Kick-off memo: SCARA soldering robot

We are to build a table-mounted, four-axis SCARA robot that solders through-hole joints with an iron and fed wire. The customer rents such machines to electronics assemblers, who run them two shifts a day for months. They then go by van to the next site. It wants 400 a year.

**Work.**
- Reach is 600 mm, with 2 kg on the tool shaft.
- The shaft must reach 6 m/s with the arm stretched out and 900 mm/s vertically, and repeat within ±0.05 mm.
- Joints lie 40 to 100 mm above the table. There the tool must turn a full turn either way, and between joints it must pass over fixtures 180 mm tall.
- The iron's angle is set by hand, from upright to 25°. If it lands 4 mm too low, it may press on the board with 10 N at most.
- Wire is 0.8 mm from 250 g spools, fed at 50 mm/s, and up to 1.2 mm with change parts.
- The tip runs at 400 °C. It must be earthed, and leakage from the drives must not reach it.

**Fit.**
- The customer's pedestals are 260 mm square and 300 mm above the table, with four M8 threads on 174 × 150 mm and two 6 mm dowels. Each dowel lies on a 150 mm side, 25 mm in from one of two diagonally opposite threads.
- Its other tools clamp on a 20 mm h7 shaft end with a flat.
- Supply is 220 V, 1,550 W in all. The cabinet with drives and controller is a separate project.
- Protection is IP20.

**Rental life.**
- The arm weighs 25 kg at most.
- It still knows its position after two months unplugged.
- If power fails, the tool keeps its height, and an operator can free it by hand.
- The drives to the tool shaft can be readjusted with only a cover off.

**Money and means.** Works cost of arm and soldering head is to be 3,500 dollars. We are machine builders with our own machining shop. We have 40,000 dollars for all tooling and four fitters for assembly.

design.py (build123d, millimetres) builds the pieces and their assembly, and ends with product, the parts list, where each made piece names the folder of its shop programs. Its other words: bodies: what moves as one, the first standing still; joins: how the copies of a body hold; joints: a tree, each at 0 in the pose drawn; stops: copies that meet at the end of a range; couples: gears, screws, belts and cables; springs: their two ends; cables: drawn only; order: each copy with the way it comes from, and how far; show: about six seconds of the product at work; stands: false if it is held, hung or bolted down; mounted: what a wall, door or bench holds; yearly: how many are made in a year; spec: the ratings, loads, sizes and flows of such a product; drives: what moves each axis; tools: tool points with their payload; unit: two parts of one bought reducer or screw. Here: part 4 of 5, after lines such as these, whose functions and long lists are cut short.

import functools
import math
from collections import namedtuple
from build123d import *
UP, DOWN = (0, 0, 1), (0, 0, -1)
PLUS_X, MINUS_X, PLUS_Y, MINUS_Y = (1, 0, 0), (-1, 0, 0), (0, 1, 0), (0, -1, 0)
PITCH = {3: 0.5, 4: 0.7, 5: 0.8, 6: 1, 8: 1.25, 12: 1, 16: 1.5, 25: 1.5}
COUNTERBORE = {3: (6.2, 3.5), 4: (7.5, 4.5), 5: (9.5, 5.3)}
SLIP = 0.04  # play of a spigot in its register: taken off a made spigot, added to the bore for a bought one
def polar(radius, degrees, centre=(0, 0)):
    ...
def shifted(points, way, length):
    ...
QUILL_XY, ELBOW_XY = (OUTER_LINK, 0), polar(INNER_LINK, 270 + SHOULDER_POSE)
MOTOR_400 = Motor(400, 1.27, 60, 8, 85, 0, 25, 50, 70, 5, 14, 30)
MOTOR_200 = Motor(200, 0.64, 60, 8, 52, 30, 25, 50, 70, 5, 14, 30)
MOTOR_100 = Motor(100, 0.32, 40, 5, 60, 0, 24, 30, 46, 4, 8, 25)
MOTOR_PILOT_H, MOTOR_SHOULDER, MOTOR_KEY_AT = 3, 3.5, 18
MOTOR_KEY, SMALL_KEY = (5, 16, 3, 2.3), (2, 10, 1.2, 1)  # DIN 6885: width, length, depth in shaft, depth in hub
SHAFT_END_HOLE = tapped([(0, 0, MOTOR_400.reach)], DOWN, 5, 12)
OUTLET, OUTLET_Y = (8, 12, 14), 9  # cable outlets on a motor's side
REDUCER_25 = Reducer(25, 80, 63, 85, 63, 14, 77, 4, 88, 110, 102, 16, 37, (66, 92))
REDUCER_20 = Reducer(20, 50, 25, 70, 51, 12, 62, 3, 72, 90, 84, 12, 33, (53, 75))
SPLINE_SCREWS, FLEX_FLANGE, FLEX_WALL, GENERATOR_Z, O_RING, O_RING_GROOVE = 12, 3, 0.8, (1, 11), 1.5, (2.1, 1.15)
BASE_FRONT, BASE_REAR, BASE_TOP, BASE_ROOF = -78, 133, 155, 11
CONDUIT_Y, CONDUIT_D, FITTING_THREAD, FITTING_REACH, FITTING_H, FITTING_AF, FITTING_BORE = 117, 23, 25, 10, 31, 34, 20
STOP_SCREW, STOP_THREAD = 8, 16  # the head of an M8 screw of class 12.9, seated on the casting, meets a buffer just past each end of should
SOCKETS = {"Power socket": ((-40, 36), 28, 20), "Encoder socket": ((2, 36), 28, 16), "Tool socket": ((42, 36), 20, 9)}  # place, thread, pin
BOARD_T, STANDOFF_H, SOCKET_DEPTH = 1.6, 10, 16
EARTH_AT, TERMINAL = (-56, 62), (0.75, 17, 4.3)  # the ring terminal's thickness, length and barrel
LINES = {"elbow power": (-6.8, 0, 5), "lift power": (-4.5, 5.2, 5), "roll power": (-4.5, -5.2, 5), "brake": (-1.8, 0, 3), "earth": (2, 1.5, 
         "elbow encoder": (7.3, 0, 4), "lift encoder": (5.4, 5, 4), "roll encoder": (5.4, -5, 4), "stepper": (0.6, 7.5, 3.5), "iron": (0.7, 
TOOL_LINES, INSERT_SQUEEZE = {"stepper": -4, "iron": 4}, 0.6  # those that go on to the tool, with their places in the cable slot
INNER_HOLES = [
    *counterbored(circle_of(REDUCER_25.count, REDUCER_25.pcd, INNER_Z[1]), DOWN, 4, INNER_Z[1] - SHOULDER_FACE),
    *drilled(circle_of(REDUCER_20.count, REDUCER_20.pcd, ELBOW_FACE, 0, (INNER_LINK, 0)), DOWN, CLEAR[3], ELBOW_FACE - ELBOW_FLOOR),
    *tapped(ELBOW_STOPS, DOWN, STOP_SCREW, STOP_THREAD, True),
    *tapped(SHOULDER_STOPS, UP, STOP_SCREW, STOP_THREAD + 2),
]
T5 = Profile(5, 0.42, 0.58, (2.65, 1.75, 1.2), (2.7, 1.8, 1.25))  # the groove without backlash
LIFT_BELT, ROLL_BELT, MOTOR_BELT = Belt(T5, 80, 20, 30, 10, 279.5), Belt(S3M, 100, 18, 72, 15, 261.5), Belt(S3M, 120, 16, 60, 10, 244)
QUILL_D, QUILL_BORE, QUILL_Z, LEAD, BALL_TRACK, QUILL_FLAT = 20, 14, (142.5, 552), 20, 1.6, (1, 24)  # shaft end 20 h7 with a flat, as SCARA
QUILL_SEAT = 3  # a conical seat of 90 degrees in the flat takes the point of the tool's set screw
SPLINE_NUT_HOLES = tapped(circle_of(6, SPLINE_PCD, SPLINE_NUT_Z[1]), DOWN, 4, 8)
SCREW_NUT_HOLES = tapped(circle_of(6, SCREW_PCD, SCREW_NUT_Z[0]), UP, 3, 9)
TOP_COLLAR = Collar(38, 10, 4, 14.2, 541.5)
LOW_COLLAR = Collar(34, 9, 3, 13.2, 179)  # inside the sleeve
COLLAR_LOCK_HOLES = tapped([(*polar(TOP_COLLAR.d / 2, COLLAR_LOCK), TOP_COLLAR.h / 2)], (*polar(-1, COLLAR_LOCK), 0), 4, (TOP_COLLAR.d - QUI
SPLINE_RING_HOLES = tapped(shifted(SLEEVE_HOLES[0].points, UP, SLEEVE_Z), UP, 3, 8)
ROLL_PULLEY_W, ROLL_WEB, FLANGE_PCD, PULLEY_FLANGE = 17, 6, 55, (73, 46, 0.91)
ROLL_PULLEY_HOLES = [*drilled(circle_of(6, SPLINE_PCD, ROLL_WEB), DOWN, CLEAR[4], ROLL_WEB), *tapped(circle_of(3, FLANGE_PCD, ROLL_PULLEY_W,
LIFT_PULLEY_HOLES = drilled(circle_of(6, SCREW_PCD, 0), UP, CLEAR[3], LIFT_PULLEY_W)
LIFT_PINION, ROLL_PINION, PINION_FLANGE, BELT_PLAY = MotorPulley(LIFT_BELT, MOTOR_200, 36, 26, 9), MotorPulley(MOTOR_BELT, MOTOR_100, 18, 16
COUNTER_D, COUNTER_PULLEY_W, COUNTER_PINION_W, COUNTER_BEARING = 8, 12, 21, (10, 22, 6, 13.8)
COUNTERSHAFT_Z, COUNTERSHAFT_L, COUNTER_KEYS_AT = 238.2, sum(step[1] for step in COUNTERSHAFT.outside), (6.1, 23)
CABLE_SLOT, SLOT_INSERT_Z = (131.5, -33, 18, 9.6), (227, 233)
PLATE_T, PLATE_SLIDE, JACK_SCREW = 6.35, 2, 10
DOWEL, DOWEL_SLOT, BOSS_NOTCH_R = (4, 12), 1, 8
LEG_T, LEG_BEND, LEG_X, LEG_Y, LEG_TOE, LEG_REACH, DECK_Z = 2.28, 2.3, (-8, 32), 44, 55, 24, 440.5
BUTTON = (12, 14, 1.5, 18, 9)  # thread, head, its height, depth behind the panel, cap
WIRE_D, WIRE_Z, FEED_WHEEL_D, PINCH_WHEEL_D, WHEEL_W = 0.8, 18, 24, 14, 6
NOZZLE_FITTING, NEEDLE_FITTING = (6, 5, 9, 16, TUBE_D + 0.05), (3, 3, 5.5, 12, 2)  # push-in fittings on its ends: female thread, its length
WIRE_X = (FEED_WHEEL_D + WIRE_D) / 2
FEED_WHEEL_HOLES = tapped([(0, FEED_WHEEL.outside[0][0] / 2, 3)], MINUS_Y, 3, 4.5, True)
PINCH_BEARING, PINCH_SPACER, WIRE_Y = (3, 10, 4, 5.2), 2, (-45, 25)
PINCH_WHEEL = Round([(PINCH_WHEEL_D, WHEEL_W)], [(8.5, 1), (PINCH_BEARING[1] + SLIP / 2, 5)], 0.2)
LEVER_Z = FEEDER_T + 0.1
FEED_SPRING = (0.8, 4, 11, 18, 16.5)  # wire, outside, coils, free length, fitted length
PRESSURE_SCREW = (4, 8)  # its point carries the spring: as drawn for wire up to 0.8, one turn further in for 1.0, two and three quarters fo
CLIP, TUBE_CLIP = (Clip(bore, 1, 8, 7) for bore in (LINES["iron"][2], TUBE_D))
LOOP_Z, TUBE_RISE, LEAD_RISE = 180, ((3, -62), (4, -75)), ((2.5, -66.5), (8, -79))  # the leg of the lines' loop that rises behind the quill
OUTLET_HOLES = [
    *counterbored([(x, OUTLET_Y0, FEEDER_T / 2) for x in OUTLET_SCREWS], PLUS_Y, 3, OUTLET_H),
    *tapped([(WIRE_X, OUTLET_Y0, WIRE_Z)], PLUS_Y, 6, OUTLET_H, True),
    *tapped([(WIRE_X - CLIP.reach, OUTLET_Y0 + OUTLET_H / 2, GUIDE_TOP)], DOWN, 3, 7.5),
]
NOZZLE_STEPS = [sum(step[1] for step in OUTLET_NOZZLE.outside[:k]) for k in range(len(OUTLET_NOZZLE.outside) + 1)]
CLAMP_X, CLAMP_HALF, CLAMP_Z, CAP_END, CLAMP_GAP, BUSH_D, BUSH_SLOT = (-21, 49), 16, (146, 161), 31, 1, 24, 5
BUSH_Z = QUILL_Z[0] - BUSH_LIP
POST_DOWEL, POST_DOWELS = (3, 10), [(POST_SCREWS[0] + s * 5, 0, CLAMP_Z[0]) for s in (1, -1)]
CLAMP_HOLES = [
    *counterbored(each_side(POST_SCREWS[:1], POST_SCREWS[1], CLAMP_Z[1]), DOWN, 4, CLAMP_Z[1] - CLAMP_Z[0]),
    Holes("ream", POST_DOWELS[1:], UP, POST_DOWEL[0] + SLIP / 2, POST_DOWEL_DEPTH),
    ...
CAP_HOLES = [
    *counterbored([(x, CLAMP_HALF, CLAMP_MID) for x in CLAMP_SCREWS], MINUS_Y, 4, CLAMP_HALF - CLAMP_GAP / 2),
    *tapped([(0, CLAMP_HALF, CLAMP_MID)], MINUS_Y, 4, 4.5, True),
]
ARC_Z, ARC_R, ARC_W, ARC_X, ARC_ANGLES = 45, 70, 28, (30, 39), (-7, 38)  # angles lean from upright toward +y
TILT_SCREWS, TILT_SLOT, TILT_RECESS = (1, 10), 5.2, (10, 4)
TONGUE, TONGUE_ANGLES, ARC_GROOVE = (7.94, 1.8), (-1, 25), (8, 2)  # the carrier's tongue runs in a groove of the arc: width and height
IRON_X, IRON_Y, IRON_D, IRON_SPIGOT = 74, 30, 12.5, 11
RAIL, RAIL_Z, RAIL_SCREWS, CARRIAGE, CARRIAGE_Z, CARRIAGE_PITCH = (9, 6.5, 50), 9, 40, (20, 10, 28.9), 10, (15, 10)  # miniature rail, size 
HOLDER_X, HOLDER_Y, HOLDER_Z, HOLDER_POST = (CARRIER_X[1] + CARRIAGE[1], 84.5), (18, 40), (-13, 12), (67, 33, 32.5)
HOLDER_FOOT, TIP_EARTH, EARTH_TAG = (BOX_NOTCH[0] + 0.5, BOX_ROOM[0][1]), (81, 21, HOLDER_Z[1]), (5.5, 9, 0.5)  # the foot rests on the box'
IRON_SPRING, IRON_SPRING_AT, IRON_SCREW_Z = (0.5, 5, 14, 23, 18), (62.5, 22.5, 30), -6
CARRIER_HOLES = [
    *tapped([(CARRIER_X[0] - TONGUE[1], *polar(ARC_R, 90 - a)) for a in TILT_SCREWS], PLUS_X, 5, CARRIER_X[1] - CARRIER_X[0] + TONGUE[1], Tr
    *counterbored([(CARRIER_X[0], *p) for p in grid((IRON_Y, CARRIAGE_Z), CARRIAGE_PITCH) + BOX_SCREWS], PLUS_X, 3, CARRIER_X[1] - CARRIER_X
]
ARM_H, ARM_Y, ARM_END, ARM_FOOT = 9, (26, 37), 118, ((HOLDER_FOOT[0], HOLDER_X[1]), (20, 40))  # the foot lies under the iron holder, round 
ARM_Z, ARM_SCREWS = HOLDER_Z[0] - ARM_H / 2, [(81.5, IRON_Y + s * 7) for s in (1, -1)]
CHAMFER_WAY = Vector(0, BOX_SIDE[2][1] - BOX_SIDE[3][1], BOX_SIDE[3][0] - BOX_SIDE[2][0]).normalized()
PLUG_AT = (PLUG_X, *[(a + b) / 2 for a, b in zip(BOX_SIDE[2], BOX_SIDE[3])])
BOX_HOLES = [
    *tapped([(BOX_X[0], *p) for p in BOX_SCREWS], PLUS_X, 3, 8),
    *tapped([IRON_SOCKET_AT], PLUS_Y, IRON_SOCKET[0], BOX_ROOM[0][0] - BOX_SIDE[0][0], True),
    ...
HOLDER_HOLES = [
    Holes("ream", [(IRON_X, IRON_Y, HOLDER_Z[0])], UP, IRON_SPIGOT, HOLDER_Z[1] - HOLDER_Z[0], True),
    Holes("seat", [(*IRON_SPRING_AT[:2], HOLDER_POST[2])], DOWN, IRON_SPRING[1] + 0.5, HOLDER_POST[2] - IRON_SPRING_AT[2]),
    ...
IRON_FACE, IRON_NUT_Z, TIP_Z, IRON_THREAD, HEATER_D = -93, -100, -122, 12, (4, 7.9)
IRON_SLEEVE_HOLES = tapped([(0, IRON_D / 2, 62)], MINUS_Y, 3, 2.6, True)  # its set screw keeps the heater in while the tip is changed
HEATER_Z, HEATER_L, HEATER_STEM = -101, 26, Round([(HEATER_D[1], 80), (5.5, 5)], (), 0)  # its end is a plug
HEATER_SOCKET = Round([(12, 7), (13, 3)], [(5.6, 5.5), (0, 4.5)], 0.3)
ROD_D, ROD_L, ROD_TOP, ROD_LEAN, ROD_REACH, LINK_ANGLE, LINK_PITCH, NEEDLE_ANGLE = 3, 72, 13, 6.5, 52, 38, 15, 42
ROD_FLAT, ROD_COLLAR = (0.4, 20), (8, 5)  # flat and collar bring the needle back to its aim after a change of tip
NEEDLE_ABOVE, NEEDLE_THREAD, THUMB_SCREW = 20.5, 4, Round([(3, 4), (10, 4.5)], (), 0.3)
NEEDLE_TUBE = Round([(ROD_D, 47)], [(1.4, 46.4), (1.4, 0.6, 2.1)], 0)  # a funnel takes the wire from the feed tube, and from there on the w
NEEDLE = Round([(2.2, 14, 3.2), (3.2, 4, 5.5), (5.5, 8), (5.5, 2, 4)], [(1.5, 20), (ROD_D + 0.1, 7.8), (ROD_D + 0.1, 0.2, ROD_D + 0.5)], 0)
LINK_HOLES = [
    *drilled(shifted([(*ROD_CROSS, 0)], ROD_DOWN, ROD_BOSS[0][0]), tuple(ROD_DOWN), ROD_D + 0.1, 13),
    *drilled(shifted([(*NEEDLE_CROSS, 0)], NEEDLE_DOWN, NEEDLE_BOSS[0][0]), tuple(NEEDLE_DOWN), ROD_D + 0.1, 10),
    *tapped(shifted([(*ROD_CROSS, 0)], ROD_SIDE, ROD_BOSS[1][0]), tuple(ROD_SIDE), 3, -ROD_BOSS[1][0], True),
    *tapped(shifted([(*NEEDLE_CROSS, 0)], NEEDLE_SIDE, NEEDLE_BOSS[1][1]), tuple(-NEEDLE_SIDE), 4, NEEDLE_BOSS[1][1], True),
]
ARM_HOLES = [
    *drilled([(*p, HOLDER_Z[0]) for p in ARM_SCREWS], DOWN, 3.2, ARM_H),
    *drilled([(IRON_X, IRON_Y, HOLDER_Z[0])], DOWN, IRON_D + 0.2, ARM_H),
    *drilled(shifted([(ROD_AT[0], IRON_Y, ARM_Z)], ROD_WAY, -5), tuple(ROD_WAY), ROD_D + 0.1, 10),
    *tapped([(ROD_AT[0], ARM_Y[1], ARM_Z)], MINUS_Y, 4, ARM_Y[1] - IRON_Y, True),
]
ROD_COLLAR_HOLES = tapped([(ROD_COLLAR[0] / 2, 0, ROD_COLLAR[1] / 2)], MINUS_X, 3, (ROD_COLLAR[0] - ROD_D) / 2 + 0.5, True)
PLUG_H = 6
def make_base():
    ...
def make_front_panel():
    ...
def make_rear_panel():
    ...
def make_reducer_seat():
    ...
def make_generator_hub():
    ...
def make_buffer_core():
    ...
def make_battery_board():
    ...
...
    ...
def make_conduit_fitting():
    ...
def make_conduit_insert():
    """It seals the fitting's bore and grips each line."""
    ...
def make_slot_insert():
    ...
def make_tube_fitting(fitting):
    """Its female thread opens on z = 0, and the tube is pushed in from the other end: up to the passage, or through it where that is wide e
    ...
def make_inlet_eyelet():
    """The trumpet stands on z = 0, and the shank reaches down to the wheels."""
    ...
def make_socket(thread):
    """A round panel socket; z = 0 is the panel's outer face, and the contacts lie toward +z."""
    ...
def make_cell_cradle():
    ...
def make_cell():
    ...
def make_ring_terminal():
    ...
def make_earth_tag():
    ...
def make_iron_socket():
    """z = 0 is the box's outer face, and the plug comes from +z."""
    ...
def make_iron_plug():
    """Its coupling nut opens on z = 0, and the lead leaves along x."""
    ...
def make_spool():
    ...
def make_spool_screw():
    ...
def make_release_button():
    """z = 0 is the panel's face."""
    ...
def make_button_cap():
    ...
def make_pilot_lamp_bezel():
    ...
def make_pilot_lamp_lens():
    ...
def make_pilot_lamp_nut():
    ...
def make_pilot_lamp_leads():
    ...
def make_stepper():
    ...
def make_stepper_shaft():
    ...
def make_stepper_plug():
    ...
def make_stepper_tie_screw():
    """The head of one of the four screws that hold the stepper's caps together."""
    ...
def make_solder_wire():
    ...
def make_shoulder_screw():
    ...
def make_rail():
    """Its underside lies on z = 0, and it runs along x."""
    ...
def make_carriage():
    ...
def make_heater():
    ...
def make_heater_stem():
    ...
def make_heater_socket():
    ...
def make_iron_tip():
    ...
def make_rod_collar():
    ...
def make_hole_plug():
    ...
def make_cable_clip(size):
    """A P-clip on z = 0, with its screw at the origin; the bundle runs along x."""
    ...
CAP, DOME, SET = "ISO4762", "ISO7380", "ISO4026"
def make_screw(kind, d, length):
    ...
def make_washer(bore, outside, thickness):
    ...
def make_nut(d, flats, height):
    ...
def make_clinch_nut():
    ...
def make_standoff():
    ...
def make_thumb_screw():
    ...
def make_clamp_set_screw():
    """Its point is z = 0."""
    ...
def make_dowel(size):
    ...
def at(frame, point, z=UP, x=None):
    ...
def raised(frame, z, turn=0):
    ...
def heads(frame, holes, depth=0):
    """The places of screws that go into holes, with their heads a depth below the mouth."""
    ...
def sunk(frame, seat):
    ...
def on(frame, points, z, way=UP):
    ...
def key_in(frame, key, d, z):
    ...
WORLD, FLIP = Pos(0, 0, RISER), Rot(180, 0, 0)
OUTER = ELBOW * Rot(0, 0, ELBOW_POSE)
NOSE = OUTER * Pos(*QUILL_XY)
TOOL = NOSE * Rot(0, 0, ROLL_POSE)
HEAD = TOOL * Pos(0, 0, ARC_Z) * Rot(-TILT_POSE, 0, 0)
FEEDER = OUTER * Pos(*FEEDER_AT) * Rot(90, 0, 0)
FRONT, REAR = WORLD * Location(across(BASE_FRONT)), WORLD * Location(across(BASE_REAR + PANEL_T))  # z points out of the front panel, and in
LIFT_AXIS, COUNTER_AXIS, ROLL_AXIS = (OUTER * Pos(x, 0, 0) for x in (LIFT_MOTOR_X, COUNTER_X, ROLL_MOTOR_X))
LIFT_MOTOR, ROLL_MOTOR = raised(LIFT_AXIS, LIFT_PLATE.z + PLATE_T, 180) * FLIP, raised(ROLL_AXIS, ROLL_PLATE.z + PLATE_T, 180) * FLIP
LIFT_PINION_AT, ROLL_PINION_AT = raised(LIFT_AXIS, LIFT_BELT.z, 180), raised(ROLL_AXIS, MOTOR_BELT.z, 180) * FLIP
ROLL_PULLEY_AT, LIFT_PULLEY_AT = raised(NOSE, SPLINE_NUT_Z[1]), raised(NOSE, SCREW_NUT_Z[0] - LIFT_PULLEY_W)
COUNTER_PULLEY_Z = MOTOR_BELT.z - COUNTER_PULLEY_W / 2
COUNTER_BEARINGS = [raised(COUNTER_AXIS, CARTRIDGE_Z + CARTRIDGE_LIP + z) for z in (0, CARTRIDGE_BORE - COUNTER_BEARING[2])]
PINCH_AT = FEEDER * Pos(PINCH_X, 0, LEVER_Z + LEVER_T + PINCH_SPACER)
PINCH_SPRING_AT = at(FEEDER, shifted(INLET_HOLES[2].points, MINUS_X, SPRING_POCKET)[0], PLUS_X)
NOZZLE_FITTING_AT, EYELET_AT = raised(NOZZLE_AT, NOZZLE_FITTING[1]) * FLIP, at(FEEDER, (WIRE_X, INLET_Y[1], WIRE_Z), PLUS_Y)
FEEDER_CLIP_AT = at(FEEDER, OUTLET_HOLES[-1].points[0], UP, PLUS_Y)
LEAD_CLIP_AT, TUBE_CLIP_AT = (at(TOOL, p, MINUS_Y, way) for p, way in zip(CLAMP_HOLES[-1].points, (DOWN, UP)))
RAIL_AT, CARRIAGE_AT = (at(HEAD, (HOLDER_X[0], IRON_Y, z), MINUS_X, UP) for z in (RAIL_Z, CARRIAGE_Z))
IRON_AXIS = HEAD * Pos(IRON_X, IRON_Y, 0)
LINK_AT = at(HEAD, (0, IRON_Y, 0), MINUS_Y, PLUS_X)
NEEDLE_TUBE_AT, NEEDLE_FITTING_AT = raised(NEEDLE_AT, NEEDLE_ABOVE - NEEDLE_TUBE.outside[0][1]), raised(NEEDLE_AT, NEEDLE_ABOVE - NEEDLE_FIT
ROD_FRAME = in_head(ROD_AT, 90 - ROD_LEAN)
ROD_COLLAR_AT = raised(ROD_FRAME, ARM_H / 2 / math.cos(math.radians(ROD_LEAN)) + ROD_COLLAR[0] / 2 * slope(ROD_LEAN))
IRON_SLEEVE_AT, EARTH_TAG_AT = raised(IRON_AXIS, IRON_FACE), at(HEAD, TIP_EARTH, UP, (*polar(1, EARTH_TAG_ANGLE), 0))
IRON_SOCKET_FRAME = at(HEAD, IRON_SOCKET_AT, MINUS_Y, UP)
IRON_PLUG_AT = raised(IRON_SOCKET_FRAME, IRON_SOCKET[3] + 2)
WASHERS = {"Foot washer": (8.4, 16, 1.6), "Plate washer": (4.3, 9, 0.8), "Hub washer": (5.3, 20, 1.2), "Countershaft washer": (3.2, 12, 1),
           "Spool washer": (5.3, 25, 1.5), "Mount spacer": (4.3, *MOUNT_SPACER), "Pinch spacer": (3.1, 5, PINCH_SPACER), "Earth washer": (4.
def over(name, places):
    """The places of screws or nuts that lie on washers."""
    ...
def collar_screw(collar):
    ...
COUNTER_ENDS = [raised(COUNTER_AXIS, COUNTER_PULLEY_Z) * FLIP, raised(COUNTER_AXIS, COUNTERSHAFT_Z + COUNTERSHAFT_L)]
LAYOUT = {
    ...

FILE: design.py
    "countershaft": {
        "Countershaft": [raised(COUNTER_AXIS, COUNTERSHAFT_Z)], "Countershaft bearing inner": COUNTER_BEARINGS, "Countershaft pulley": [raised(COUNTER_AXIS, COUNTER_PULLEY_Z)],
        "Countershaft pinion": [raised(COUNTER_AXIS, COUNTER_PULLEY_Z + COUNTER_PULLEY_W)],
        "Countershaft key": [key_in(COUNTER_AXIS, SMALL_KEY, COUNTER_D, COUNTERSHAFT_Z + z) for z in COUNTER_KEYS_AT],
        "Countershaft washer": COUNTER_ENDS, "Countershaft screw, thread lock": over("Countershaft washer", COUNTER_ENDS),
    },
    "spline nut": {
        "Spline nut": [NOSE], "Roll pulley": [ROLL_PULLEY_AT], "Roll pulley screw, thread lock": heads(ROLL_PULLEY_AT, ROLL_PULLEY_HOLES[0]),
        "Pulley flange": [raised(ROLL_PULLEY_AT, z) for z in (-PULLEY_FLANGE[2], ROLL_PULLEY_W)],
        "Flange screw, thread lock": on(ROLL_PULLEY_AT, ROLL_PULLEY_HOLES[1].points, -PULLEY_FLANGE[2], DOWN) + heads(ROLL_PULLEY_AT, ROLL_PULLEY_HOLES[1], -PULLEY_FLANGE[2]),
    },
    "lift rotor": {
        "Lift motor rotor": [LIFT_MOTOR], "Motor key": [key_in(LIFT_MOTOR, MOTOR_KEY, MOTOR_200.shaft, MOTOR_KEY_AT)], "Lift motor pulley": [LIFT_PINION_AT],
        "Pulley set screw, thread lock": heads(LIFT_PINION_AT, pinion_screw(LIFT_PINION)[0], (LIFT_PINION.hub - MOTOR_200.shaft) / 2 - MOTOR_KEY[0] + MOTOR_KEY[2] - 4),
    },
    "screw nut": {"Screw nut": [NOSE], "Lift pulley": [LIFT_PULLEY_AT], "Lift pulley screw, thread lock": heads(LIFT_PULLEY_AT, LIFT_PULLEY_HOLES[0])},
    "quill": {
        "Quill": [TOOL], "Top collar": [raised(TOOL, TOP_COLLAR.z)], "Top collar screw": collar_screw(TOP_COLLAR),
        "Collar set screw": heads(raised(TOOL, TOP_COLLAR.z), COLLAR_LOCK_HOLES[0], (TOP_COLLAR.d - QUILL_D) / 2 - 8),
        "Lower collar": [raised(TOOL, LOW_COLLAR.z)], "Lower collar screw": collar_screw(LOW_COLLAR),
        "Insulating bush": [raised(TOOL, BUSH_Z)], "Tool clamp": [TOOL], "Clamp cap": [TOOL], "Clamp screw": sunk(TOOL, CAP_HOLES[0]),
        "Clamp set screw": heads(TOOL, CAP_HOLES[2], CLAMP_HALF - QUILL_D / 2 + QUILL_FLAT[0] + QUILL_SEAT / 2 - 0.5),
        "Tilt arc": [TOOL], "Post screw": sunk(TOOL, CLAMP_HOLES[0]), "Post dowel": on(TOOL, POST_DOWELS, CLAMP_Z[0] - 6),
        "Cable clip": [LEAD_CLIP_AT], "Tube clip": [TUBE_CLIP_AT], "Clip screw": [raised(place, 2 * CLIP.t) for place in (LEAD_CLIP_AT, TUBE_CLIP_AT)],
    },
    "head": {
        "Head carrier": [HEAD], "Tilt screw": heads(HEAD, CARRIER_HOLES[0], TILT_RECESS[1] + TONGUE[1] - ARC_X[1] + ARC_X[0]),
        "Iron carriage": [CARRIAGE_AT], "Carriage screw": sunk(HEAD, CARRIER_HOLES[1])[:4], "Head box": [HEAD], "Box screw": sunk(HEAD, CARRIER_HOLES[1])[4:],
        "Hole plug": [at(HEAD, PLUG_AT, -CHAMFER_WAY, PLUS_X)], "Iron spring": [HEAD * Pos(*IRON_SPRING_AT)], "Iron stop screw": heads(HEAD, BOX_HOLES[2]),
        "Iron socket": [IRON_SOCKET_FRAME], "Iron plug": [IRON_PLUG_AT],
    },
    "iron": {
        "Iron holder": [HEAD], "Iron rail": [RAIL_AT], "Rail screw": on(RAIL_AT, [(s * RAIL_SCREWS / 2, 0) for s in (1, -1)], RAIL[1] - COUNTERBORE[3][1]),
        "Iron sleeve": [IRON_SLEEVE_AT], "Iron set screw": heads(HEAD, HOLDER_HOLES[-1], IRON_Y - HOLDER_Y[0] - (IRON_SPIGOT - SLIP / 2) / 2 - 5),
        "Heater": [raised(IRON_AXIS, HEATER_Z)], "Heater stem": [raised(IRON_AXIS, HEATER_Z + HEATER_L)], "Iron tip": [raised(IRON_AXIS, TIP_Z)], "Iron nut": [raised(IRON_AXIS, IRON_NUT_Z)],
        "Heater socket": [raised(IRON_AXIS, HOLDER_Z[1] - HEATER_SOCKET.outside[0][1])], "Heater set screw": heads(IRON_SLEEVE_AT, IRON_SLEEVE_HOLES[0], (IRON_D - HEATER_D[1]) / 2 - 3),
        "Tip earth tag": [EARTH_TAG_AT], "Tip earth screw": [raised(EARTH_TAG_AT, EARTH_TAG[2])],
        "Needle arm": [HEAD], "Needle arm screw": on(HEAD, ARM_SCREWS, HOLDER_Z[0] - ARM_H, DOWN), "Rod set screw": heads(HEAD, ARM_HOLES[-1], ARM_Y[1] - IRON_Y - ROD_D / 2 + ROD_FLAT[0] - 5),
        "Needle rod": [raised(ROD_FRAME, ROD_TOP - ROD_L)], "Rod collar": [ROD_COLLAR_AT], "Rod collar screw": heads(ROD_COLLAR_AT, ROD_COLLAR_HOLES[0], (ROD_COLLAR[0] - ROD_D) / 2 + ROD_FLAT[0] - 3),
        "Needle tube": [NEEDLE_TUBE_AT], "Needle": [raised(NEEDLE_TUBE_AT, -NEEDLE.inside[0][1])], "Needle fitting": [NEEDLE_FITTING_AT],
        "Needle link": [LINK_AT], "Thumb screw": heads(LINK_AT, LINK_HOLES[2], LINK_HOLES[2].depth - ROD_D / 2), "Needle screw": heads(LINK_AT, LINK_HOLES[3], LINK_HOLES[3].depth - ROD_D / 2 - 6),
    },
    "feed wheel": {"Stepper shaft": [FEEDER], "Feed wheel": [raised(FEEDER, WIRE_Z - 9)], "Wheel set screw, thread lock": heads(raised(FEEDER, WIRE_Z - 9), FEED_WHEEL_HOLES[0], 0.5)},
    "pinch lever": {
        "Pinch lever": [raised(FEEDER, LEVER_Z)], "Pinch spacer": [raised(PINCH_AT, -PINCH_SPACER)], "Pinch bearing inner": [PINCH_AT], "Pinch screw, thread lock": [raised(PINCH_AT, PINCH_BEARING[2])],
        "Pressure screw": [raised(PINCH_SPRING_AT, FEED_SPRING[4] + PRESSURE_SCREW[1])],
    },
    "pinch wheel": {"Pinch bearing outer": [PINCH_AT], "Pinch wheel": [raised(PINCH_AT, -PINCH_WHEEL.inside[0][1])]},
    "wire": {"Solder wire": [at(FEEDER, (WIRE_X, WIRE_Y[0], WIRE_Z), PLUS_Y)]},
}
SCREWS = {
    "Foot bolt": (CAP, 8, 30), "Front panel screw": (DOME, 4, 10), "Rear panel screw": (DOME, 4, 10), "Seat screw, thread lock": (CAP, 5, 12), "Shoulder spline screw": (CAP, 4, 30),
    "Arm motor screw": (CAP, 5, 16), "Buffer screw": (DOME, STOP_SCREW, 16), "Cradle screw": (DOME, 3, 6), "Standoff screw": (DOME, 3, 6), "Board screw": (DOME, 3, 6),
    "Earth screw": (DOME, 4, 8), "Spindle screw, thread lock": (CAP, 5, 12), "Hub screw, thread lock": (CAP, 3, 12), "Hub end screw, thread lock": (CAP, 5, 12), "Stop screw": (CAP, STOP_SCREW, STOP_THREAD),
    "Shoulder output screw": (CAP, 4, 25), "Elbow output screw": (CAP, 3, 20), "Elbow spline screw": (CAP, 3, 30), "Cover screw": (CAP, 3, 8),
    "Spline bearing screw": (CAP, 4, 16), "Sleeve screw": (CAP, 3, 12), "Nut plate screw": (CAP, 4, 16), "Screw bearing screw": (CAP, 4, 12), "Plate screw": (CAP, 4, 16),
    "Jack screw, thread lock": (SET, 3, JACK_SCREW), "Cartridge screw": (CAP, 3, 12), "Lift motor screw": (CAP, 5, 16), "Roll motor screw": (CAP, 4, 12), "Leg screw, thread lock": (CAP, 4, 12),
    "Deck screw": (DOME, 4, 8), "Mount screw": (CAP, 4, 20), "Feeder plate screw": (CAP, 4, 16), "Stepper screw": (CAP, 3, 8), "Inlet screw": (CAP, 3, 20),
    "Outlet screw": (CAP, 3, 12), "Pulley set screw, thread lock": (SET, 3, 4), "Countershaft screw, thread lock": (CAP, 3, 10), "Roll pulley screw, thread lock": (CAP, 4, 12), "Flange screw, thread lock": (DOME, 3, 6),
    "Lift pulley screw, thread lock": (CAP, 3, 20), "Top collar screw": (CAP, 4, 12), "Lower collar screw": (CAP, 3, 12), "Clamp screw": (CAP, 4, 20), "Post screw": (CAP, 4, 20),
    "Clip screw": (DOME, 3, 6), "Tilt screw": (CAP, 5, 12), "Carriage screw": (CAP, 3, 8), "Box screw": (CAP, 3, 12), "Iron stop screw": (CAP, 3, 16),
    "Needle arm screw": (CAP, 3, 16), "Rail screw": (CAP, 3, 8), "Iron set screw": (SET, 4, 5), "Rod set screw": (SET, 4, 5), "Needle screw": (CAP, 4, 6), "Wheel set screw, thread lock": (SET, 3, 4), "Pinch screw, thread lock": (CAP, 3, 10),
    "Bracket screw, thread lock": (DOME, 4, 10), "Feeder clip screw": (DOME, 3, 8), "Heater set screw": (SET, 3, 3), "Tip earth screw": (DOME, 3, 6), "Rod collar screw": (SET, 3, 3),
    "Collar set screw": (SET, 4, 8),
}
NUTS = {"Earth nut": (4, 7, 3.2), "Fitting nut": (FITTING_THREAD, 30, 4), "Button nut": (BUTTON[0], 14, 2),
        **{f"{name} nut": (d, d + 4, 4) for name, (_, d, _) in SOCKETS.items()}}  # thread, across flats, height
PLACES, BODIES = {}, {body: [] for body in LAYOUT}
for body, members in LAYOUT.items():
    for name, places in members.items():
        for place in places:
            PLACES.setdefault(name, []).append(place)
            BODIES[body].append(f"{name}-{len(PLACES[name])}")


def placed(name, shape):
    return [place * shape for place in PLACES[name]]


def screws(name):
    return placed(name, make_screw(*SCREWS[name]))


def washers(name):
    return placed(name, make_washer(*WASHERS[name]))


def nuts(name):
    return placed(name, make_nut(*NUTS[name]))


# ---- Helpers for the product's description
def point(frame, p=(0, 0, 0)):
    return [round(v, 3) for v in (frame * Pos(*p)).position]


def heading(frame, way=UP):
    return [round(v, 5) for v in ((frame * Pos(*way)).position - frame.position).normalized()]


def copies(*names):
    """The copies of pieces: a name gives all of them, (name, k, ...) those with these numbers."""
    return [f"{n}-{k + 1}" for n in names if isinstance(n, str) for k in range(len(PLACES[n]))] + [f"{n[0]}-{k}" for n in names if not isinstance(n, str) for k in n[1:]]


def thread(d, pitch, start, end, male=False):
    return {"male": male, "d": d, "pitch": pitch, "from": list(start), "to": list(end)}


def threads(table):
    return [thread(h.d, PITCH[h.d], p, q) for h in table for p, q in zip(h.points, shifted(h.points, h.way, h.depth))]


def axial(d, pitch, z0, z1, male=False):
    return {"threads": [thread(d, pitch, (0, 0, z0), (0, 0, z1), male)]}


def made(material, finish, *names, **more):
    return {name: {"folder": name.lower().replace(" ", "_"), "material": material, "finish": finish, **more} for name in names}


def bought(title, material, finish, grams, holes=(), **more):
    return {"bought": title, "material": material, "finish": finish, "grams": grams, **({"threads": threads(holes)} if holes else {}), **more}


def servo(name, motor, stator, rotor, encoder, brake=0):
    title = f"AC servo motor {motor.watts} W, 220 V, {motor.torque} N m, 3000 rpm, with absolute encoder" + " and 24 V spring brake 1.3 N m" * bool(brake)
    return {f"{name} stator": bought(title, "laminated steel", "black paint", stator), f"{name} encoder": bought(title, "pa66", "black plastic", encoder),
            f"{name} rotor": bought(title, "steel", "ground steel", rotor, SHAFT_END_HOLE if motor.shaft > 10 else ()),
            **({f"{name} brake": bought(title, "steel", "black paint", brake)} if brake else {})}


def strain_wave(name, reducer, grams):
    title = f"strain wave reducer, hat unit {reducer.size}, {reducer.ratio} to 1, {reducer.torque} N m, with crossed roller bearing"
    parts = zip(("bearing inner ring", "bearing outer ring", "wave generator", "circular spline", "flexspline"), grams, (*reducer_holes(reducer), (), ()))
    return {**{f"{name} {part}": bought(title, "alloy steel", "blackened steel", mass, holes) for part, mass, holes in parts},
            **{f"{name} {face} O-ring": {"bought": f"ORING {bore}x{O_RING}"} for face, bore in zip(("fixed", "output"), reducer.rings)}}


def timing_belt(belt, grams):
    form = "T5" if belt.profile is T5 else "S3M"
    return bought(f"timing belt {form}, {belt.profile.pitch} mm pitch, {belt.width} wide, endless, {belt.teeth * belt.profile.pitch} long, {belt.teeth} teeth", "rubber", "black rubber", grams, flexible=True)


def hinge(name, parent, body, frame, way=UP, **more):
    return {"name": name, "type": "hinge", "on": parent, "moves": body, "at": point(frame), "axis": heading(frame, way), **more}


def slide(name, parent, body, frame, way, span, **more):
    return {**hinge(name, parent, body, frame, way, **more), "type": "slide", "range": span}


def put(*names, way=UP, frame=None, travel=None):
    """A step of assembly. The pieces come from their own +z, or from a way in a frame; screws are drawn out by their length."""
    first = names[0] if isinstance(names[0], str) else names[0][0]
    if first.startswith("@"):
        return {"put": [first], "from": heading(frame or WORLD, way), "travel": travel or 150}
    step = copies(*names)
    place = frame or PLACES[first][int(step[0].rsplit("-", 1)[1]) - 1]
    return {"put": step, "from": heading(place, way), "travel": travel or (SCREWS[first][2] + 15 if first in SCREWS else 60)}


def first(*names):
    return {"put": copies(*names)}


def each(*names):
    return [put(name) for name in names]


def group(name, *steps):
    return {"group": name, "steps": list(steps)}


def run_of(name, k, count):
    """The kth run of count copies."""
    return (name, *range(k * count + 1, (k + 1) * count + 1))


def laid(name):
    return {"put": copies(name), "in_place": "threaded"}


def into_belt(name, ease):
    """A motor goes down into its slack belt, and then back onto its slots."""
    return {"put": [name], "path": [[round(ease * v, 3) for v in heading(OUTER, PLUS_X)], [0, 0, 150]]}


def joint_steps(name, k, gear, motor):
    """The reducer and the motor of the shoulder (k = 1) or the elbow (k = 2) go onto their seat."""
    parts = [f"{name} {part}" for part in ("circular spline", "bearing inner ring", "bearing outer ring", "flexspline", "wave generator")]
    return [put(("Shaft seal", k), way=DOWN), put(f"{name} fixed O-ring"), put(*parts, frame=gear), put(f"{name} spline screw"),
            put(f"@{name} motor", frame=motor, way=DOWN), put(run_of("Arm motor screw", k - 1, 4)), put(("Generator hub", k)),
            put(run_of("Hub screw, thread lock", k - 1, 4)), put(("Hub washer", k)), put(("Hub end screw, thread lock", k)), put(f"{name} output O-ring")]


def motor_group(name, k):
    return group(f"{name} motor", first(*[(f"Arm motor {part}", k) for part in ("stator", "rotor", "encoder")]), put(("Motor key", k)))


def plate_steps(k):
    return [put(run_of("Plate washer", k, 4)), put(run_of("Plate screw", k, 4))]


def buffer_steps(*numbers):
    return each(("Buffer", *numbers), ("Buffer core", *numbers), ("Buffer screw", *numbers))


def board_steps(k, board):
    return [put(run_of("Standoff", k, 4)), put(run_of("Standoff screw", k, 4)), put(board), put(run_of("Board screw", k, 4))]


# ---- Cable ways
CONDUIT_WAY = [("base", (0, CONDUIT_Y, BASE_TOP + FITTING_H), UP), ("base", (58, 110, 385), (0.3, 0, 1)), ("base", (74, 108, 520), (-0.17, 0, 1)),
               ("inner arm", (-100, 97, 682), (-1, -0.05, 0)), ("inner arm", (-285, 86, 597), (-0.5, 0, -1)), ("outer arm", (*ELBOW_XY, DECK_Z + FITTING_H), DOWN)]


def via(body, frame, p, way):
    return [body, point(frame, p), heading(frame, way)]

def up_the_conduit(name):
    """The way of a line from under the base's roof to under the deck."""
    u, v, _ = LINES[name]
    ways = [("base", (0, CONDUIT_Y, BASE_TOP - BASE_ROOF - 2), UP), *CONDUIT_WAY, ("outer arm", (*ELBOW_XY, DECK_Z - FITTING_REACH - 1), DOWN)]
    return [via(body, WORLD, Vector(p) + Vector(PLUS_Y).cross(Vector(way).normalized()) * u + Vector(0, v, 0), way) for body, p, way in ways]


def cable(d, finish, *ways):
    return {"d": d, "finish": finish, "through": list(ways)}


def in_conduit(name, finish, before, after):
    return cable(LINES[name][2], finish, *before, *up_the_conduit(name), *after)


def to_earth(body, k):
    """The end of an earth lead in the barrel of the kth ring terminal."""
    return via(body, PLACES["Earth terminal"][k - 1], (TERMINAL[1], 0, TERMINAL[2] / 2), MINUS_X)


def socket_pin(name, u, v):
    place = SOCKETS[name][0]
    return via("base", REAR, (place[0] + u, place[1] + v, SOCKET_DEPTH), UP)


def to_motor(body, frame, motor, side, from_side=False):
    """The end of a cable in a motor's power outlet (side 1) or encoder outlet (side -1)."""
    z = motor_levels(motor)[0] if side > 0 else motor_levels(motor)[2] + 3
    if from_side:
        return via(body, frame, (motor.side / 2 + OUTLET[0], side * OUTLET_Y, z + OUTLET[2] / 2), MINUS_X)
    return via(body, frame, (motor.side / 2 + OUTLET[0] / 2, side * OUTLET_Y, z), UP)


def on_board(body, frame, p, way=UP):
    return via(body, frame, (*p, BOARD_T + PLUG_H), way)


def route(body, frame, *ways):
    return [via(body, frame, *way) for way in ways]


def down_to_feeder(name, bearing):
    """The way of a tool line from the deck, past the motors, out through the slot in the arm's floor, and round onto a bearing that keeps it above the inner arm."""
    x, y, middle, bend = CABLE_SLOT[0] + TOOL_LINES[name], CABLE_SLOT[1], sum(SLOT_INSERT_Z) / 2, 12
    turn = [((*polar(bend * (1 - c), bearing, (x, y)), middle - bend * s), (*polar(s, bearing), -c)) for c, s in (polar(1, a) for a in (0, 30, 60, 90))]
    return route("outer arm", OUTER, ((40, y + 3, 385 + TOOL_LINES[name]), (1, -0.1, -0.2)), ((x, y - 1, 305), DOWN), *turn)


def through_clip(body, frame, clip, way):
    """Both ends of a P-clip's bore; way is 1 along its x, and -1 against it."""
    return route(body, frame, *[((side * way * clip.width / 2, -clip.reach, clip.bore / 2 + clip.t), (way, 0, 0)) for side in (-1, 1)])


def half_turn(body, start, end, way):
    """A half circle that leaves start along way, up or down."""
    radius = (end - start) / 2
    along = Vector(way) * radius.length
    return [via(body, Pos(), start + radius * (1 - c) + along * s, radius * s + along * c) for c, s in (polar(1, a) for a in range(0, 181, 45))]


def slack_loop(leaves, rise, clip):
    """The loop that a tool line pays out for the stroke and the roll: half a turn under the feeder, up behind the quill, and half a turn down into its clip on the clamp."""
    foot, head = (point(NOSE, (*xy, LOOP_Z)) for xy in rise)
    start, foot = (Vector(x, y, TUBE_MOUTH[1][2]) for x, y, _ in (leaves[1], foot))
    head, end = (Vector(x, y, head[2]) for x, y, _ in (head, clip[0][1]))
    return [*half_turn("outer arm", start, foot, DOWN), *half_turn("quill", head, end, UP), *clip]


TUBE_MOUTH, LEAD_AT_FEEDER = via("outer arm", NOZZLE_FITTING_AT, (0, 0, NOZZLE_FITTING[3]), UP), through_clip("outer arm", FEEDER_CLIP_AT, CLIP, -1)


POWER, SIGNAL, EARTH, PTFE = "black rubber", "grey rubber", "#9bb529 rubber", "white plastic"


if __name__ == "__main__":
    assembly = Compound(children=[
        *placed("Base", make_base()),  # Base
        *washers("Foot washer"),  # Foot washer
        *screws("Foot bolt"),  # Foot bolt
        *placed("Front panel", make_front_panel()),  # Front panel
        *screws("Front panel screw"),  # Front panel screw
        *placed("Rear panel", make_rear_panel()),  # Rear panel
        *screws("Rear panel screw"),  # Rear panel screw
        *placed("Reducer seat", make_reducer_seat()),  # Reducer seat
        *screws("Seat screw, thread lock"),  # Seat screw, thread lock
        *placed("Shaft seal", make_shaft_seal()),  # Shaft seal
        *placed("Shoulder fixed O-ring", make_o_ring(REDUCER_25.rings[0])),  # Shoulder fixed O-ring
        *placed("Shoulder circular spline", make_circular_spline(REDUCER_25)),  # Shoulder circular spline
        *placed("Shoulder bearing inner ring", make_inner_ring(REDUCER_25)),  # Shoulder bearing inner ring
        *screws("Shoulder spline screw"),  # Shoulder spline screw
        *placed("Arm motor stator", make_motor_stator(MOTOR_400)),  # Arm motor stator
        *placed("Arm motor encoder", make_motor_encoder(MOTOR_400)),  # Arm motor encoder
        *screws("Arm motor screw"),  # Arm motor screw
        *placed("Buffer", make_buffer()),  # Buffer
        *placed("Buffer core", make_buffer_core()),  # Buffer core
        *screws("Buffer screw"),  # Buffer screw
        *placed("Conduit fitting", make_conduit_fitting()),  # Conduit fitting
        *placed("Conduit insert", make_conduit_insert()),  # Conduit insert
        *placed("Power socket", make_socket(SOCKETS["Power socket"][1])),  # Power socket
        *placed("Encoder socket", make_socket(SOCKETS["Encoder socket"][1])),  # Encoder socket
        *placed("Tool socket", make_socket(SOCKETS["Tool socket"][1])),  # Tool socket
        *nuts("Power socket nut"),  # Power socket nut
        *nuts("Encoder socket nut"),  # Encoder socket nut
        *nuts("Tool socket nut"),  # Tool socket nut
        *placed("Cell cradle", make_cell_cradle()),  # Cell cradle
        *screws("Cradle screw"),  # Cradle screw
        *placed("Cell", make_cell()),  # Cell
        *placed("Battery board", make_battery_board()),  # Battery board
        *placed("Standoff", make_standoff()),  # Standoff
        *screws("Standoff screw"),  # Standoff screw
        *screws("Board screw"),  # Board screw
        *washers("Earth washer"),  # Earth washer
        *placed("Earth terminal", make_ring_terminal()),  # Earth terminal
        *nuts("Earth nut"),  # Earth nut
        *screws("Earth screw"),  # Earth screw
        *placed("Solder spool", make_spool()),  # Solder spool
        *placed("Arm motor rotor", make_motor_rotor(MOTOR_400)),  # Arm motor rotor
        *placed("Motor key", make_key(MOTOR_KEY)),  # Motor key
        *placed("Generator hub", make_generator_hub()),  # Generator hub
        *placed("Shoulder wave generator", make_wave_generator(REDUCER_25)),  # Shoulder wave generator
        *screws("Hub screw, thread lock"),  # Hub screw, thread lock
        *washers("Hub washer"),  # Hub washer
        *screws("Hub end screw, thread lock"),  # Hub end screw, thread lock
        *placed("Inner arm", make_inner_arm()),  # Inner arm
        *screws("Stop screw"),  # Stop screw
        *placed("Shoulder flexspline", make_flexspline(REDUCER_25)),  # Shoulder flexspline
        *placed("Shoulder bearing outer ring", make_outer_ring(REDUCER_25)),  # Shoulder bearing outer ring
        *screws("Shoulder output screw"),  # Shoulder output screw
        *placed("Shoulder output O-ring", make_o_ring(REDUCER_25.rings[1])),  # Shoulder output O-ring
        *placed("Elbow flexspline", make_flexspline(REDUCER_20)),  # Elbow flexspline
        *placed("Elbow bearing outer ring", make_outer_ring(REDUCER_20)),  # Elbow bearing outer ring
        *screws("Elbow output screw"),  # Elbow output screw
        *placed("Elbow output O-ring", make_o_ring(REDUCER_20.rings[1])),  # Elbow output O-ring
        *placed("Elbow wave generator", make_wave_generator(REDUCER_20)),  # Elbow wave generator
        *placed("Outer arm", make_outer_arm()),  # Outer arm
        *placed("Cover", make_cover()),  # Cover
        *screws("Cover screw"),  # Cover screw
        *placed("Elbow fixed O-ring", make_o_ring(REDUCER_20.rings[0])),  # Elbow fixed O-ring
        *placed("Elbow circular spline", make_circular_spline(REDUCER_20)),  # Elbow circular spline
        *placed("Elbow bearing inner ring", make_inner_ring(REDUCER_20)),  # Elbow bearing inner ring
        *screws("Elbow spline screw"),  # Elbow spline screw
        *placed("Spline nut bearing", make_spline_nut_bearing()),  # Spline nut bearing
        *screws("Spline bearing screw"),  # Spline bearing screw
        *placed("Nut sleeve", make_nut_sleeve()),  # Nut sleeve
        *screws("Sleeve screw"),  # Sleeve screw
        *placed("Nut plate", make_nut_plate()),  # Nut plate
        *placed("Dowel", make_dowel(DOWEL)),  # Dowel
        *screws("Nut plate screw"),  # Nut plate screw
        *placed("Screw nut bearing", make_screw_nut_bearing()),  # Screw nut bearing
        *screws("Screw bearing screw"),  # Screw bearing screw
        *placed("Countershaft plate", make_countershaft_plate()),  # Countershaft plate
        *placed("Roll motor plate", make_roll_motor_plate()),  # Roll motor plate
        *placed("Lift motor plate", make_lift_motor_plate()),  # Lift motor plate
        *washers("Plate washer"),  # Plate washer
        *screws("Plate screw"),  # Plate screw
        *screws("Jack screw, thread lock"),  # Jack screw, thread lock
        *placed("Bearing cartridge", make_bearing_cartridge()),  # Bearing cartridge
        *screws("Cartridge screw"),  # Cartridge screw
        *placed("Countershaft bearing outer", make_bearing_outer(COUNTER_BEARING)),  # Countershaft bearing outer
        *placed("Bearing spacer", make_bearing_spacer()),  # Bearing spacer
        *placed("Circlip", make_circlip()),  # Circlip
        *placed("Lift motor stator", make_motor_stator(MOTOR_200)),  # Lift motor stator
        *placed("Lift motor brake", make_motor_brake(MOTOR_200)),  # Lift motor brake
        *placed("Lift motor encoder", make_motor_encoder(MOTOR_200)),  # Lift motor encoder
        *screws("Lift motor screw"),  # Lift motor screw
        *placed("Roll motor stator", make_motor_stator(MOTOR_100)),  # Roll motor stator
        *placed("Roll motor encoder", make_motor_encoder(MOTOR_100)),  # Roll motor encoder
        *screws("Roll motor screw"),  # Roll motor screw
        *placed("Lift belt", make_belt(LIFT_BELT)),  # Lift belt
        *placed("Roll belt", make_belt(ROLL_BELT)),  # Roll belt
        *placed("Roll motor belt", make_belt(MOTOR_BELT)),  # Roll motor belt
        *placed("Harness leg", make_harness_leg()),  # Harness leg
        *screws("Leg screw, thread lock"),  # Leg screw, thread lock
        *placed("Clinch nut", make_clinch_nut()),  # Clinch nut
        *placed("Harness deck", make_harness_deck()),  # Harness deck
        *screws("Deck screw"),  # Deck screw
        *nuts("Fitting nut"),  # Fitting nut
        *placed("Slot insert", make_slot_insert()),  # Slot insert
        *placed("Release button", make_release_button()),  # Release button
        *nuts("Button nut"),  # Button nut
        *placed("Lamp", make_pilot_lamp_bezel()),  # Lamp
        *placed("Lamp lens", make_pilot_lamp_lens()),  # Lamp lens
        *placed("Lamp leads", make_pilot_lamp_leads()),  # Lamp leads
        *placed("Lamp nut", make_pilot_lamp_nut()),  # Lamp nut
        *placed("Brake board", make_brake_board()),  # Brake board
        *placed("Feeder mount", make_feeder_mount()),  # Feeder mount
        *washers("Mount spacer"),  # Mount spacer
        *screws("Mount screw"),  # Mount screw
        *placed("Feeder plate", make_feeder_plate()),  # Feeder plate
        *screws("Feeder plate screw"),  # Feeder plate screw
        *placed("Stepper", make_stepper()),  # Stepper
        *placed("Stepper plug", make_stepper_plug()),  # Stepper plug
        *placed("Stepper tie screw", make_stepper_tie_screw()),  # Stepper tie screw
        *screws("Stepper screw"),  # Stepper screw
        *placed("Inlet guide", make_inlet_guide()),  # Inlet guide
        *screws("Inlet screw"),  # Inlet screw
        *placed("Outlet guide", make_outlet_guide()),  # Outlet guide
        *screws("Outlet screw"),  # Outlet screw
        *placed("Outlet nozzle", make_outlet_nozzle()),  # Outlet nozzle
        *placed("Tube fitting", make_tube_fitting(NOZZLE_FITTING)),  # Tube fitting
        *placed("Inlet eyelet", make_inlet_eyelet()),  # Inlet eyelet
        *screws("Feeder clip screw"),  # Feeder clip screw
        *placed("Spool bracket", make_spool_bracket()),  # Spool bracket
        *screws("Bracket screw, thread lock"),  # Bracket screw, thread lock
        *placed("Spool spindle", make_spool_spindle()),  # Spool spindle
        *screws("Spindle screw, thread lock"),  # Spindle screw, thread lock
        *washers("Spool washer"),  # Spool washer
        *placed("Spool thumb screw", make_spool_screw()),  # Spool thumb screw
        *placed("Lever pivot, thread lock", make_shoulder_screw()),  # Lever pivot, thread lock
        *placed("Pinch spring", make_pinch_spring()),  # Pinch spring
        *placed("Button cap", make_button_cap()),  # Button cap
        *placed("Roll motor rotor", make_motor_rotor(MOTOR_100)),  # Roll motor rotor
        *placed("Roll motor pulley", make_motor_pulley(ROLL_PINION)),  # Roll motor pulley
        *screws("Pulley set screw, thread lock"),  # Pulley set screw, thread lock
        *placed("Countershaft", make_countershaft()),  # Countershaft
        *placed("Countershaft bearing inner", make_bearing_inner(COUNTER_BEARING)),  # Countershaft bearing inner
        *placed("Countershaft pulley", make_countershaft_pulley()),  # Countershaft pulley
        *placed("Countershaft pinion", make_countershaft_pinion()),  # Countershaft pinion
        *placed("Countershaft key", make_key(SMALL_KEY)),  # Countershaft key
        *washers("Countershaft washer"),  # Countershaft washer
        *screws("Countershaft screw, thread lock"),  # Countershaft screw, thread lock
        *placed("Spline nut", make_spline_nut()),  # Spline nut
        *placed("Roll pulley", make_roll_pulley()),  # Roll pulley
        *screws("Roll pulley screw, thread lock"),  # Roll pulley screw, thread lock
        *placed("Pulley flange", make_pulley_flange()),  # Pulley flange
        *screws("Flange screw, thread lock"),  # Flange screw, thread lock
        *placed("Lift motor rotor", make_motor_rotor(MOTOR_200)),  # Lift motor rotor
        *placed("Lift motor pulley", make_motor_pulley(LIFT_PINION)),  # Lift motor pulley
        *placed("Screw nut", make_screw_nut()),  # Screw nut
        *placed("Lift pulley", make_lift_pulley()),  # Lift pulley
        *screws("Lift pulley screw, thread lock"),  # Lift pulley screw, thread lock
        *placed("Quill", make_quill()),  # Quill
        *placed("Top collar", make_top_collar()),  # Top collar
        *screws("Top collar screw"),  # Top collar screw
        *screws("Collar set screw"),  # Collar set screw
        *placed("Lower collar", make_lower_collar()),  # Lower collar
        *screws("Lower collar screw"),  # Lower collar screw
        *placed("Insulating bush", make_insulating_bush()),  # Insulating bush
        *placed("Tool clamp", make_tool_clamp()),  # Tool clamp
        *placed("Clamp cap", make_clamp_cap()),  # Clamp cap
        *screws("Clamp screw"),  # Clamp screw
        *placed("Clamp set screw", make_clamp_set_screw()),  # Clamp set screw
        *placed("Tilt arc", make_tilt_arc()),  # Tilt arc
        *screws("Post screw"),  # Post screw
        *placed("Post dowel", make_dowel(POST_DOWEL)),  # Post dowel
        *placed("Cable clip", make_cable_clip(CLIP)),  # Cable clip
        *placed("Tube clip", make_cable_clip(TUBE_CLIP)),  # Tube clip
        *screws("Clip screw"),  # Clip screw
        *placed("Head carrier", make_head_carrier()),  # Head carrier
        *screws("Tilt screw"),  # Tilt screw
        *placed("Iron carriage", make_carriage()),  # Iron carriage
        *screws("Carriage screw"),  # Carriage screw
        *placed("Head box", make_head_box()),  # Head box
        *screws("Box screw"),  # Box screw
        *placed("Hole plug", make_hole_plug()),  # Hole plug
        *placed("Iron spring", make_iron_spring()),  # Iron spring
        *screws("Iron stop screw"),  # Iron stop screw
        *placed("Iron socket", make_iron_socket()),  # Iron socket
        *placed("Iron plug", make_iron_plug()),  # Iron plug
        *placed("Needle arm", make_needle_arm()),  # Needle arm
        *screws("Needle arm screw"),  # Needle arm screw
        *screws("Rod set screw"),  # Rod set screw
        *placed("Needle rod", make_needle_rod()),  # Needle rod
        *placed("Rod collar", make_rod_collar()),  # Rod collar
        *screws("Rod collar screw"),  # Rod collar screw
        *placed("Needle fitting", make_tube_fitting(NEEDLE_FITTING)),  # Needle fitting
        *placed("Needle tube", make_needle_tube()),  # Needle tube
        *placed("Needle", make_needle()),  # Needle
        *placed("Needle link", make_needle_link()),  # Needle link
        *placed("Thumb screw", make_thumb_screw()),  # Thumb screw
        *screws("Needle screw"),  # Needle screw
        *placed("Iron holder", make_iron_holder()),  # Iron holder
        *placed("Iron rail", make_rail()),  # Iron rail
        *screws("Rail screw"),  # Rail screw
        *placed("Iron sleeve", make_iron_sleeve()),  # Iron sleeve
        *screws("Iron set screw"),  # Iron set screw
        *placed("Heater", make_heater()),  # Heater
        *placed("Heater stem", make_heater_stem()),  # Heater stem
        *placed("Heater socket", make_heater_socket()),  # Heater socket
        *screws("Heater set screw"),  # Heater set screw
        *placed("Tip earth tag", make_earth_tag()),  # Tip earth tag
        *screws("Tip earth screw"),  # Tip earth screw
        *placed("Iron tip", make_iron_tip()),  # Iron tip
        *placed("Iron nut", make_iron_nut()),  # Iron nut
        *placed("Stepper shaft", make_stepper_shaft()),  # Stepper shaft
        *placed("Feed wheel", make_feed_wheel()),  # Feed wheel
        *screws("Wheel set screw, thread lock"),  # Wheel set screw, thread lock
        *placed("Pinch lever", make_pinch_lever()),  # Pinch lever
        *placed("Pressure screw", make_screw(SET, *PRESSURE_SCREW)),  # Pressure screw
        *washers("Pinch spacer"),  # Pinch spacer
        *placed("Pinch bearing inner", make_bearing_inner(PINCH_BEARING)),  # Pinch bearing inner
        *screws("Pinch screw, thread lock"),  # Pinch screw, thread lock
        *placed("Pinch bearing outer", make_bearing_outer(PINCH_BEARING)),  # Pinch bearing outer
        *placed("Pinch wheel", make_pinch_wheel()),  # Pinch wheel
        *placed("Solder wire", make_solder_wire()),  # Solder wire
    ])

ALUMINIUM, STEEL, STAINLESS = "aluminium 6061-T6", "steel C45", "stainless steel 304"
BASE_GREY, ARM_GREY, TOOL_GREY, BLACK = "#8c8a88 paint", "#9a9894 paint", "#606264 anodised aluminium", "#1c1c1e anodised aluminium"
SCREW_SPLINE = f"ball screw spline {QUILL_D} x {LEAD}, hollow, with rotary screw nut and spline nut on angular contact bearings"
STEPPER_NAME, RAIL_NAME = "NEMA stepper motor 17, 42 x 40, D shaft 5, 0.42 N m, with plug", "profile rail and carriage miniature 9, standard, 50 long, 1.86 kN"
BUTTON_NAME, LAMP_NAME = "momentary push button with a 12 mm barrel, 24 V 2 A", "panel indicator lamp 8 mm, LED, 24 V DC, red"
HEATER_NAME = "plug-in soldering iron heater 24 V 150 W with thermocouple and thermal fuse"
FITTING_NAME = "conduit fitting M25 x 1.5 for 23 mm conduit, swivelling, nickel-plated brass"
BRIGHT_SCREWS = {"Stop screw": "zinc steel", "Cover screw": "stainless steel", "Sleeve screw": "stainless steel", "Clamp screw": "stainless steel", "Heater set screw": "stainless steel"}
SOCKET_NAMES = {name: f"circular panel socket M{d}, {pins} pins, keyed, 250 V, 10 A" for name, (_, d, pins) in SOCKETS.items()}

product = {
    "name": "SCARA soldering robot",
    "yearly": 400,
    "pieces": {
        **made("aluminium A356", BASE_GREY, "Base"),
        **made("aluminium A356", ARM_GREY, "Inner arm", threads=threads(INNER_HOLES[-2:])),
        **made("aluminium A356", ARM_GREY, "Outer arm"),
        **made("ABS", "white plastic", "Cover"),
        **made("steel DC01", BASE_GREY, "Front panel", "Rear panel"),
        **made("steel DC01", "zinc steel", "Harness leg", "Pulley flange", "Spool bracket"),
        **made("steel DC01", "white paint", "Harness deck"),
        **made("mild steel S235", "zinc steel", "Countershaft plate", "Roll motor plate", "Lift motor plate"),
        **made(ALUMINIUM, BLACK, "Reducer seat", "Nut sleeve"),
        **made(ALUMINIUM, "aluminium", "Nut plate", "Roll pulley", "Lift pulley", "Countershaft pulley", "Bearing cartridge", "Bearing spacer", "Spool spindle",
               "Feeder plate", "Pinch lever", "Inlet guide", "Iron holder"),
        **made(ALUMINIUM, "aluminium", "Outlet guide", threads=threads(OUTLET_HOLES[2:3])),
        **made(ALUMINIUM, BLACK, "Outlet nozzle", threads=[thread(d, PITCH[d], (0, 0, NOZZLE_STEPS[k]), (0, 0, NOZZLE_STEPS[k + 1]), True) for d, k in ((NOZZLE_FITTING[0], 0), (6, 5))]),
        **made(ALUMINIUM, TOOL_GREY, "Tool clamp", "Clamp cap", "Tilt arc", "Head carrier", "Head box", "Needle arm", "Needle link"),
        **made(STEEL, "blackened steel", "Generator hub", "Countershaft", "Feed wheel", "Pinch wheel", "Lower collar", "Buffer core"),
        **made(STEEL, "nickel", "Top collar"),
        **made("phenolic laminate", "black plastic", "Insulating bush", "Feeder mount"),
        **made(STAINLESS, "#58595b stainless steel", "Needle rod", "Needle"),
        **made(STAINLESS, "#58595b stainless steel", "Needle tube", **axial(3, PITCH[3], NEEDLE_TUBE.outside[0][1], NEEDLE_TUBE.outside[0][1] - NEEDLE_THREAD, True)),
        **made(STAINLESS, "blackened steel", "Iron sleeve", **axial(IRON_THREAD, 1, 0, 10, True)),
        **made(STAINLESS, "blackened steel", "Iron nut", **axial(IRON_THREAD, 1, 5, 17)),
        **made("spring steel", "spring steel", "Pinch spring", "Iron spring"),
        **made("FR4", "green", "Battery board", "Brake board"),
        **servo("Arm motor", MOTOR_400, 930, 290, 80),
        **servo("Lift motor", MOTOR_200, 640, 210, 80, 400),
        **servo("Roll motor", MOTOR_100, 350, 110, 40),
        **strain_wave("Shoulder", REDUCER_25, (370, 440, 130, 250, 150)),
        **strain_wave("Elbow", REDUCER_20, (230, 270, 80, 145, 90)),
        "Quill": bought(SCREW_SPLINE, "bearing steel", "blackened steel", 480),
        "Spline nut": bought(SCREW_SPLINE, "bearing steel", "ground steel", 340, SPLINE_NUT_HOLES),
        "Spline nut bearing": bought(SCREW_SPLINE, "bearing steel", "blackened steel", 220, SPLINE_RING_HOLES),
        "Screw nut": bought(SCREW_SPLINE, "bearing steel", "ground steel", 350, SCREW_NUT_HOLES),
        "Screw nut bearing": bought(SCREW_SPLINE, "bearing steel", "blackened steel", 250),
        "Lift belt": timing_belt(LIFT_BELT, 9), "Roll belt": timing_belt(ROLL_BELT, 9), "Roll motor belt": timing_belt(MOTOR_BELT, 7),
        "Lift motor pulley": bought("timing pulley T5, 20 teeth, 10 mm belt, bore 14 with keyway", "aluminium 6061", "aluminium", 29, pinion_screw(LIFT_PINION)),
        "Roll motor pulley": bought("timing pulley S3M, 16 teeth, 10 mm belt, bore 8", "aluminium 6061", "aluminium", 6, pinion_screw(ROLL_PINION)),
        "Countershaft pinion": bought("timing pulley S3M, 18 teeth, 21 wide, no flanges, bore 8 with keyway", STEEL, "blackened steel", 22),
        "Countershaft bearing inner": {"bought": "BEARING 6900"}, "Countershaft bearing outer": {"bought": "BEARING 6900"},
        "Pinch bearing inner": {"bought": "BEARING 623"}, "Pinch bearing outer": {"bought": "BEARING 623"},
        "Shaft seal": bought("rotary shaft seal 25 x 40 x 7, type A, nbr", "rubber", "black rubber", 11.8),
        "Motor key": bought("parallel key DIN6885 A 5 x 5 x 16, steel C45", STEEL, "steel", 2.9),
        "Countershaft key": bought("parallel key DIN6885 A 2 x 2 x 10, steel C45", STEEL, "steel", 0.3),
        "Circlip": bought("bore circlip DIN 472 22 x 1, groove 23 x 1.1", "spring steel", "blackened spring steel", 1, flexible=True),
        "Dowel": {"bought": "ISO2338 4x12"}, "Post dowel": {"bought": "ISO2338 3x10"},
        "Buffer": bought("polyurethane buffer sleeve 18 x 28 x 8, 90 Shore A", "rubber", "black rubber", 3.5),
        "Conduit insert": bought("slit cable gland insert M25, nbr, pierced for 10 lines", "rubber", "black rubber", 2.5),
        "Slot insert": bought("slit oval cable grommet 18 x 9.6, nbr, pierced for 2 lines", "rubber", "black rubber", 1),
        "Conduit fitting": bought(FITTING_NAME, "brass", "nickel", 95, **axial(FITTING_THREAD, 1.5, 0, -FITTING_REACH, True)),  # its swivel is drawn as one with its body
        "Fitting nut": bought("lock nut M25 x 1.5, nickel-plated brass", "brass", "nickel", 10, **axial(FITTING_THREAD, 1.5, 0, 4)),
        **{name: bought(SOCKET_NAMES[name], "zinc alloy", "nickel", 1.5 * d, **axial(d, 1, 0, 10, True)) for name, (_, d, _) in SOCKETS.items()},
        **{f"{name} nut": bought(f"panel nut M{d} x 1", "brass", "nickel", d / 4, **axial(d, 1, 0, 4)) for name, (_, d, _) in SOCKETS.items()},
